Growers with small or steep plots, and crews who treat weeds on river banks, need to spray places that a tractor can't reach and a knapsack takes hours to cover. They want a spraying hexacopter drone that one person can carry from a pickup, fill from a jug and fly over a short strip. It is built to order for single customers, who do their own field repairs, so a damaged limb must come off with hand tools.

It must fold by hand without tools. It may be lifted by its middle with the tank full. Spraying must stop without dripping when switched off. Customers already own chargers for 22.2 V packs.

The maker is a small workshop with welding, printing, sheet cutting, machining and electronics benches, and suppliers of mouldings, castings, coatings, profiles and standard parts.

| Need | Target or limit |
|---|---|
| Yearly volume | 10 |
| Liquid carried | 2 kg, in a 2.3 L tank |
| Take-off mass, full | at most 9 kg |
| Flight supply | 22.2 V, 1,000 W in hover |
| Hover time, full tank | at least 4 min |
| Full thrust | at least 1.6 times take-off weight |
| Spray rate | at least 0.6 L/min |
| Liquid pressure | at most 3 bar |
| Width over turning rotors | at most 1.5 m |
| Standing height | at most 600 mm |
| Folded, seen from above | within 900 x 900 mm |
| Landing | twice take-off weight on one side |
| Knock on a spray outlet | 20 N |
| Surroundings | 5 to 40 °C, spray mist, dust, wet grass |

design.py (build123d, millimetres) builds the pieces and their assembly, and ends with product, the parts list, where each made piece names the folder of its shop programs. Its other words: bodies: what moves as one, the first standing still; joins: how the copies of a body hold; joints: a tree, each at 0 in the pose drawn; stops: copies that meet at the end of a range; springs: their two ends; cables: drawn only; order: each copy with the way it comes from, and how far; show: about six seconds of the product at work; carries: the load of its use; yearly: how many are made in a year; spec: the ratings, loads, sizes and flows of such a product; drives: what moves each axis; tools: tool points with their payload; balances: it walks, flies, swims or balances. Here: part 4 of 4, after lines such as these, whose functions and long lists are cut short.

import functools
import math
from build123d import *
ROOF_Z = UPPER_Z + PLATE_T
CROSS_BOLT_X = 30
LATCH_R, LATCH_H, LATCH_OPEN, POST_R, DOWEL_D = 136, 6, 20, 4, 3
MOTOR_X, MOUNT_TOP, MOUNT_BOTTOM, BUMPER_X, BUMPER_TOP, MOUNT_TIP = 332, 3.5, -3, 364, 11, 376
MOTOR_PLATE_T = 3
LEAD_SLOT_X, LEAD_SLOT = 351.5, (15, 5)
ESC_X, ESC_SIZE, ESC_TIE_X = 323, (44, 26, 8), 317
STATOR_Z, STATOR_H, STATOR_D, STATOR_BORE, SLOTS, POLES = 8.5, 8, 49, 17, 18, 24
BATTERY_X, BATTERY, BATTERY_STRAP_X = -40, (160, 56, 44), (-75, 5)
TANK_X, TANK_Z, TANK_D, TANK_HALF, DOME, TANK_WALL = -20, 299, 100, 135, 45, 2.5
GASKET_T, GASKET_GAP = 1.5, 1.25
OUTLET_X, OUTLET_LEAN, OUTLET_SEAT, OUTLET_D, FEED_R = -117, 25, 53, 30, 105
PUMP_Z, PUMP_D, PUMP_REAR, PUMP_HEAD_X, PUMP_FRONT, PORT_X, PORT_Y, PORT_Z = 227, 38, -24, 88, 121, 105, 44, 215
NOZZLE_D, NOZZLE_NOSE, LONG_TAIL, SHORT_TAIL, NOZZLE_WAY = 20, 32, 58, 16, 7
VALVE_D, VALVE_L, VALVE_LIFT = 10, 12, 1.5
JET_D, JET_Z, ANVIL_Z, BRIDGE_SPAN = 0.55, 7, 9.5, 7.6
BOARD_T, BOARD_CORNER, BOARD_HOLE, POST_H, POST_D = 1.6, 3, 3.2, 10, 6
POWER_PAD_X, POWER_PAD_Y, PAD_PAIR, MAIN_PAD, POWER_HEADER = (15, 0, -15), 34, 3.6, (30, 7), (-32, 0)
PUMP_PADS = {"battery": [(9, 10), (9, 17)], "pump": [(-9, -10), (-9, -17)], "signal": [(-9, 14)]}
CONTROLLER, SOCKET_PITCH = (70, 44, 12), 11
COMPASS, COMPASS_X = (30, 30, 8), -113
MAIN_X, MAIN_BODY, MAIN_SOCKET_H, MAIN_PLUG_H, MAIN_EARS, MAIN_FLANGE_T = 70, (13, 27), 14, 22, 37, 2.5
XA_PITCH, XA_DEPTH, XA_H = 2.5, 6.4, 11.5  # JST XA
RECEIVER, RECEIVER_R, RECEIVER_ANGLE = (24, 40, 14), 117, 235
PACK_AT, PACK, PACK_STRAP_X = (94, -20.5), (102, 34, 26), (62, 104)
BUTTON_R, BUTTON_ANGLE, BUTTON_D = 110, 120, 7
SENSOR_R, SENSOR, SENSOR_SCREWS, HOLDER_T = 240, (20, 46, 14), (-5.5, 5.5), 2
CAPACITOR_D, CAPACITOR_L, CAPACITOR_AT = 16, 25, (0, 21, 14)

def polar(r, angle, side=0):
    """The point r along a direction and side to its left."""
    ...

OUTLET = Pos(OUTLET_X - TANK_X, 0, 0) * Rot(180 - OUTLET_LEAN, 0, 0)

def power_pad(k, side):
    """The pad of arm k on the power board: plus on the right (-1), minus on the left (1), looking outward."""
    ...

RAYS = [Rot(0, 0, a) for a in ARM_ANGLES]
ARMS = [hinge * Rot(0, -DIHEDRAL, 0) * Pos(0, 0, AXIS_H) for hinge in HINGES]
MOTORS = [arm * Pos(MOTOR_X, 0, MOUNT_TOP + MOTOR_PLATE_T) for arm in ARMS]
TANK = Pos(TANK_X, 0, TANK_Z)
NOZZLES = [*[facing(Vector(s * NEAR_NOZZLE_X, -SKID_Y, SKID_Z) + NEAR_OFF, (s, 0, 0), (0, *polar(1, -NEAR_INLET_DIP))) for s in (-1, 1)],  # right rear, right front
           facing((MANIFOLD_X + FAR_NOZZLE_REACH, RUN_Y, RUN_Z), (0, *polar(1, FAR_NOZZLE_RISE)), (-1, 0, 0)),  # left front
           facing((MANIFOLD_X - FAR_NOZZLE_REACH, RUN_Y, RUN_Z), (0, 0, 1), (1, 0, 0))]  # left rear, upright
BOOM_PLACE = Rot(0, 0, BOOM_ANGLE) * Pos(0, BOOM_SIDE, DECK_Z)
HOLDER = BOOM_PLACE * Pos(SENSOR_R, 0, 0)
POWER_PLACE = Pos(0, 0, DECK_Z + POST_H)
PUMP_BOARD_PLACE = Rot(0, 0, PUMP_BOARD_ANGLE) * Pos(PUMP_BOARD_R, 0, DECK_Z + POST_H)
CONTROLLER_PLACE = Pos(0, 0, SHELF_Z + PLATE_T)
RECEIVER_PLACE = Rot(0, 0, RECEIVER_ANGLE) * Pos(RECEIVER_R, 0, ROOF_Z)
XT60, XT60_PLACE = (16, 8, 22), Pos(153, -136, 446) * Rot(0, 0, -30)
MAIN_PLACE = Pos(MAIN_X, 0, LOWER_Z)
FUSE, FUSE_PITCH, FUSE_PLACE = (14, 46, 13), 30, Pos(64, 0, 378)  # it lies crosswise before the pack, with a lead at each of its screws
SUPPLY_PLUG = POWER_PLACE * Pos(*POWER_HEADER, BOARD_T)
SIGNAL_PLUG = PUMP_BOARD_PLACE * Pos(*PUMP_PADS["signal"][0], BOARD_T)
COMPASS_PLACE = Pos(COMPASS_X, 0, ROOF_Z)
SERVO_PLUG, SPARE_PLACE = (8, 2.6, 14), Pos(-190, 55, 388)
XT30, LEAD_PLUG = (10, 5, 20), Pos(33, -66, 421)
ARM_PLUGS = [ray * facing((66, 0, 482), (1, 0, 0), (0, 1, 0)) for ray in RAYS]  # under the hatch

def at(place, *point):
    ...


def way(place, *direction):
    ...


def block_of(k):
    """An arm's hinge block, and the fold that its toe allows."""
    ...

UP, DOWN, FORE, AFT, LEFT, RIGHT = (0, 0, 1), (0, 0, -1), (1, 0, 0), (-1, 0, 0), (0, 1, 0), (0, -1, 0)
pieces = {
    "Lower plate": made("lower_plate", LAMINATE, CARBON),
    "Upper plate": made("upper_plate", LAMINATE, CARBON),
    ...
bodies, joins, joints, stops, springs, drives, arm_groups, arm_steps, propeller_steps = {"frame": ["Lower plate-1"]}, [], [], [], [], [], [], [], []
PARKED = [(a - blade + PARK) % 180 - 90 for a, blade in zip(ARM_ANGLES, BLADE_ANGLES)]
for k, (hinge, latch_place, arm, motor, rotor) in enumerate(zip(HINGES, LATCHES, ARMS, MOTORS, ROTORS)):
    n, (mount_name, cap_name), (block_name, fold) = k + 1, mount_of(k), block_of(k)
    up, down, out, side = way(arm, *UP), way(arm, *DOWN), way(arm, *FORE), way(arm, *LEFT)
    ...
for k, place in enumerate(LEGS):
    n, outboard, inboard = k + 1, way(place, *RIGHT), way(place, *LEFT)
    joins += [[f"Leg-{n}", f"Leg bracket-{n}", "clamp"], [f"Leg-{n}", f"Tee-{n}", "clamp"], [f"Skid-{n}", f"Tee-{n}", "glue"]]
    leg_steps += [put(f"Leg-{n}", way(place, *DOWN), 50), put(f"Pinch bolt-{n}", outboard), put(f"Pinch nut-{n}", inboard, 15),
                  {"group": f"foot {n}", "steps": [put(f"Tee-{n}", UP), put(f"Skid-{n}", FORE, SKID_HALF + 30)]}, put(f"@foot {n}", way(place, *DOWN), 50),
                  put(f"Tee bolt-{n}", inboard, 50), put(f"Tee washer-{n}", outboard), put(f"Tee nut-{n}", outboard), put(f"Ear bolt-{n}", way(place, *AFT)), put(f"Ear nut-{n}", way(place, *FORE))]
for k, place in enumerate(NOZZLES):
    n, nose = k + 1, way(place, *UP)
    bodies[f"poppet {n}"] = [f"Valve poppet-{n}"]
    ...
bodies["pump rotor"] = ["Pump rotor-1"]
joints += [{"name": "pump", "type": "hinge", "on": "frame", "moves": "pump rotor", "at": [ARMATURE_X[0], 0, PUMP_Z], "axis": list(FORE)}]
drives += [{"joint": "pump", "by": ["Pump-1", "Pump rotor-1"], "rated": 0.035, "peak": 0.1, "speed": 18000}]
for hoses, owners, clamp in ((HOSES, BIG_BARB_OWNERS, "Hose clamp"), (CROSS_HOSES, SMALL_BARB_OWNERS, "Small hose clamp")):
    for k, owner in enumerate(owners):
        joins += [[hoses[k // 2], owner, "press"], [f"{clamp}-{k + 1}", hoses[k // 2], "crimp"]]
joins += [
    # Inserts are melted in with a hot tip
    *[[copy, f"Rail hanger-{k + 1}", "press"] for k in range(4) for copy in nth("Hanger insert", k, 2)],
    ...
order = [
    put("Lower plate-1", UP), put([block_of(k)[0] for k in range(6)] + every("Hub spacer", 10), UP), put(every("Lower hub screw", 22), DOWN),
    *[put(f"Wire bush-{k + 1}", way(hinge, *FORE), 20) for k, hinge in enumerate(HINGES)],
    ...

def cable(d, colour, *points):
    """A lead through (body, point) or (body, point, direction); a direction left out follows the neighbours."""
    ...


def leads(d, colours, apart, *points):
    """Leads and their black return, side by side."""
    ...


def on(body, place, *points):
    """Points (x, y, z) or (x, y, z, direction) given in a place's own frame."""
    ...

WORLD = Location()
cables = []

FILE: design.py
for k, (ray, arm, plug) in enumerate(zip(RAYS, ARMS, ARM_PLUGS)):  # each lead lies in an S that gives the 25 mm which the fold takes
    body, s, esc_in, esc_z = f"arm {k + 1}", 1 if k < 3 else -1, ESC_X - ESC_SIZE[0] / 2, MOUNT_BOTTOM - ESC_SIZE[2] / 2
    for side, colour in ((-1, "red"), (1, "black")):
        y = PAD_PAIR * side
        cables.append(cable(3.4, colour, *on("frame", POWER_PLACE, (*power_pad(k, side), BOARD_T, UP)), *on("frame", plug, (y, 0, -XT60[2] / 2, UP))))
        cables.append(cable(3.4, colour, *on("frame", plug, (y, 0, XT60[2] / 2, UP)), *on("frame", ray, (89, y, 470, DOWN), (100, y, 457, FORE), (111, y, 469, UP), (122, y, 480, FORE), (139, 2.5 * side, 473, FORE)),
                            *on(body, arm, (12, 4.5 * side, -1, FORE), (CROSS_BOLT_X, 5 * side, -1, FORE), (280, 4 * side, -6.5, FORE), (esc_in, 4 * side, esc_z, FORE))))
    y = -9 if k == 5 else 9
    cables.append(cable(1.4, "white", *on("frame", CONTROLLER_PLACE, (s * 2 * SOCKET_PITCH * (1 - k % 3), s * (CONTROLLER[1] / 2 - 1), 6, (0, s, 0))),
                        *on("frame", ray, (81, y, 496, DOWN), (81, y, 470, DOWN), (95, y, 457, FORE), (107, y, 469, UP), (120, y / 2, 485, FORE), (139, 0, 477.5, FORE)),
                        *on(body, arm, (12, 3, 4, FORE), (CROSS_BOLT_X, 5, 4, FORE), (280, 0, -6.5, FORE), (esc_in, 0, esc_z, FORE))))
    for y, reach, drop, back in ((-4, 390, -44, -10), (0, 383, -40, -7), (4, 387, -47, 9)):
        cables.append(cable(3, "black", *on(body, arm, (LEAD_SLOT_X, y, MOUNT_TOP + MOTOR_PLATE_T + STATOR_Z - 2.6, DOWN), (LEAD_SLOT_X, y, -2, DOWN), (LEAD_SLOT_X + 10, y, -11, FORE), (reach, y, -24, DOWN),
                                              (368, back, drop, AFT), (357, back, drop + 11, UP), (362, back * 1.2, -17, UP), (352, back, esc_z, AFT), (ESC_X + ESC_SIZE[0] / 2, back, esc_z, AFT))))
for s, colour, k in ((1, "red", 0), (-1, "black", 1)):
    y = s * MAIN_PAD[1]
    cables += [
        cable(6.5, colour, *on("frame", MAIN_PLACE, (0, y, MAIN_SOCKET_H, UP), ((MAIN_PAD[0] - MAIN_X) / 2, y, MAIN_SOCKET_H + 20, AFT)), *on("frame", POWER_PLACE, (MAIN_PAD[0], y, BOARD_T, DOWN))),
        cable(3, colour, *on("frame", WORLD, (PACK_AT[0] + PACK[0] / 2, PACK_AT[1] + 3 * s, 505, FORE), (172 + 3 * s, -48, 505, RIGHT), (166 + 3 * s, -108, 500)), *on("frame", XT60_PLACE, (3.5 * s, 0, 26, DOWN), (3.5 * s, 0, XT60[2] / 2, DOWN))),
        cable(3, colour, *on("frame", XT60_PLACE, (3.5 * s, 0, -XT60[2] / 2, DOWN), (-26, 3 * s, -27, AFT)), *on("frame", PUMP_BOARD_PLACE, (48, 20 + 4 * s, -12), (22, PUMP_PADS["battery"][k][1], 17, AFT), (*PUMP_PADS["battery"][k], BOARD_T, DOWN))),
        cable(1.8, "black", *on("frame", PUMP_BOARD_PLACE, (*PUMP_PADS["pump"][k], BOARD_T, UP), (-20, -7 + 3 * s, 13, AFT), (-32, -4 + 1.2 * s, -2, DOWN), (-32, -4 + 1.2 * s, -14, DOWN)),
              *on("frame", LEAD_PLUG, (2.5 * s, 0, XT30[2] / 2, DOWN))),
        cable(1.8, "black", *on("frame", LEAD_PLUG, (2.5 * s, 0, -XT30[2] / 2, DOWN)),
              *on("frame", WORLD, (20 + s, -58, 380), (12 + s, -48, 335), (4 + s, -54, 295), (-22 + s, -36, 256), (PUMP_REAR - 18, -14 + s, PUMP_Z + 5 * s + 8), (PUMP_REAR, -11, PUMP_Z + 5 * s, FORE))),
    ]
cables += [
    cable(6.5, "black", *on("frame", WORLD, (BATTERY_X + BATTERY[0] / 2, -MAIN_PAD[1], 397, FORE)), *on("frame", MAIN_PLACE, (0, -MAIN_PAD[1], -MAIN_PLUG_H, UP))),
    cable(6.5, "red", *on("frame", WORLD, (BATTERY_X + BATTERY[0] / 2, -FUSE_PITCH / 2, 384.5, FORE)), *on("frame", FUSE_PLACE, (-FUSE[0] / 2, -FUSE_PITCH / 2, FUSE[2] / 2, FORE))),
    cable(6.5, "red", *on("frame", FUSE_PLACE, (0, FUSE_PITCH / 2, FUSE[2], UP)), *on("frame", MAIN_PLACE, (0, MAIN_PAD[1], -MAIN_PLUG_H, UP))),
    *leads(1.6, ["yellow", "red"], LEFT, *on("frame", SUPPLY_PLUG, (0, 0, XA_H, UP)), *on("frame", WORLD, (-44, 0, 485, AFT), (-62, 0, 484, AFT), (-74, 0, 495, UP), (-62, 0, 507, FORE)),
           *on("frame", CONTROLLER_PLACE, (-CONTROLLER[0] / 2, 0, 6, FORE))),
    *leads(1.2, ["yellow"], (2, 1, 0), *on("frame", CONTROLLER_PLACE, (SOCKET_PITCH, -21, 6, RIGHT), (22, -50, 14)), *on("frame", PUMP_BOARD_PLACE, (-34, 4, 32, DOWN), (-26, 8, 23), (-16, 12, 25)),
           *on("frame", SIGNAL_PLUG, (0, 0, XA_H, DOWN))),
    *leads(1.2, ["red"], (3, -1, 0), *on("frame", CONTROLLER_PLACE, (-SOCKET_PITCH, -21, 6, RIGHT), (-28, -56, 19)), *on("frame", RECEIVER_PLACE, (-RECEIVER[0] / 2, 0, 8, FORE))),
    cable(1.6, "red", *on("frame", RECEIVER_PLACE, (RECEIVER[0] / 2, 12, 7, FORE), (38, 16, -14, DOWN), (38, 8, -55), (40, -14, -112))),  # aerial
    *leads(1.2, ["red"], LEFT, *on("frame", CONTROLLER_PLACE, (-CONTROLLER[0] / 2, -12, 6, AFT), (-48, -12, 17), (-68, -10, 26, AFT), (-88, -8, 10)), *on("frame", COMPASS_PLACE, (COMPASS[0] / 2, -6, 4, AFT))),
    *leads(1.2, ["red"], polar(1, BUTTON_ANGLE + 90), *on("frame", CONTROLLER_PLACE, (-CONTROLLER[0] / 2, 14, 6, AFT), (-50, 40, 10)),
           *on("frame", Rot(0, 0, BUTTON_ANGLE), (87, 7, 493, DOWN), (97, 2, 465, FORE), (BUTTON_R, 0, ROOF_Z - 12, UP))),
    *leads(1.4, ["red"], (2, 1, 1), *on("frame", CONTROLLER_PLACE, (-SOCKET_PITCH, 21, 6, LEFT), (-24, 52, 12)), *on("frame", Rot(0, 0, 120), (78, 0, 492, DOWN), (80, 22, 458)),
           *on("frame", BOOM_PLACE, (120, -12, 8), (170, -12, 2), (205, -6, -12), (SENSOR_R - SENSOR[0] / 2, 0, -14, FORE))),
    *leads(1.2, ["white"], FORE, *on("frame", BOOM_PLACE, (SENSOR_R - SENSOR[0] / 2, -12, -13, AFT), (206, -14, -10, AFT), (193, -11, -24)), *on("frame", SPARE_PLACE, (0, 0, SERVO_PLUG[2], DOWN))),
    *[cable(1, colour, *on("frame", HOLDER, (x, CAPACITOR_AT[1] + CAPACITOR_L / 2, CAPACITOR_AT[2], LEFT), (x, 43, 3, DOWN), (x, SENSOR[1] / 2, -9, RIGHT))) for x, colour in ((-3, "red"), (3, "black"))],
]


def spin(turns):
    """The rotors so many turns on, where they are parked."""
    return {**{f"rotor {k + 1}": (-1) ** k * 360 * turns + PARKED[k] for k in range(6)}, "pump": 240 * turns}


def all_of(joint, count, value):
    return {f"{joint} {k + 1}": value for k in range(count)}


product = {
    "name": "Agricultural spraying hexacopter",
    "yearly": 10,
    "pieces": pieces,
    "bodies": bodies,
    "joins": joins,
    "joints": joints,
    "stops": stops,
    "springs": springs,
    "drives": drives,
    "tools": [{"on": "Tank-1", "at": [TANK_X, 0, TANK_Z], "payload_kg": 2}],
    "balances": True,
    "cables": cables,
    "order": order,
    "carries": [{"on": ["Tank-1"], "newtons": 40}],  # 2 kg of liquid in a climb at full thrust
    "show": [{"move": {**spin(3), **all_of("valve", 4, VALVE_LIFT)}, "seconds": 1.5, "steady": True},
             {"move": spin(7), "seconds": 1.6, "steady": True},
             {"move": {**all_of("valve", 4, 0), **all_of("latch", 6, LATCH_OPEN)}, "seconds": 0.4},
             {"move": {f"fold {k + 1}": block_of(k)[1] for k in range(6)}, "seconds": 1.2},
             {"move": all_of("fold", 6, 0), "seconds": 1.2},
             {"move": all_of("latch", 6, 0), "seconds": 0.3}],
    "spec": {
        "grams": 5160,
        "volts": 22.2,
        "watts": 1000,  # in hover; full thrust takes 2,900 for seconds, and the pump has its own 11.1 V
        "loads": [{"on": "Motor base-1", "newtons": 26, "way": way(MOTORS[0], *UP)}],  # one rotor's full thrust
        "flows": [{"of": "water", "bar": 3, "in": at(TANK * OUTLET, 0, 0, OUTLET_SEAT + 1), "out": at(place, 0, 0, NOZZLE_NOSE + GASKET_GAP + JET_Z - 3),
                   "open": {f"valve {k + 1}": VALVE_LIFT}, "shut": {f"valve {k + 1}": 0}, "bore": 1} for k, place in enumerate(NOZZLES)],
    },
}
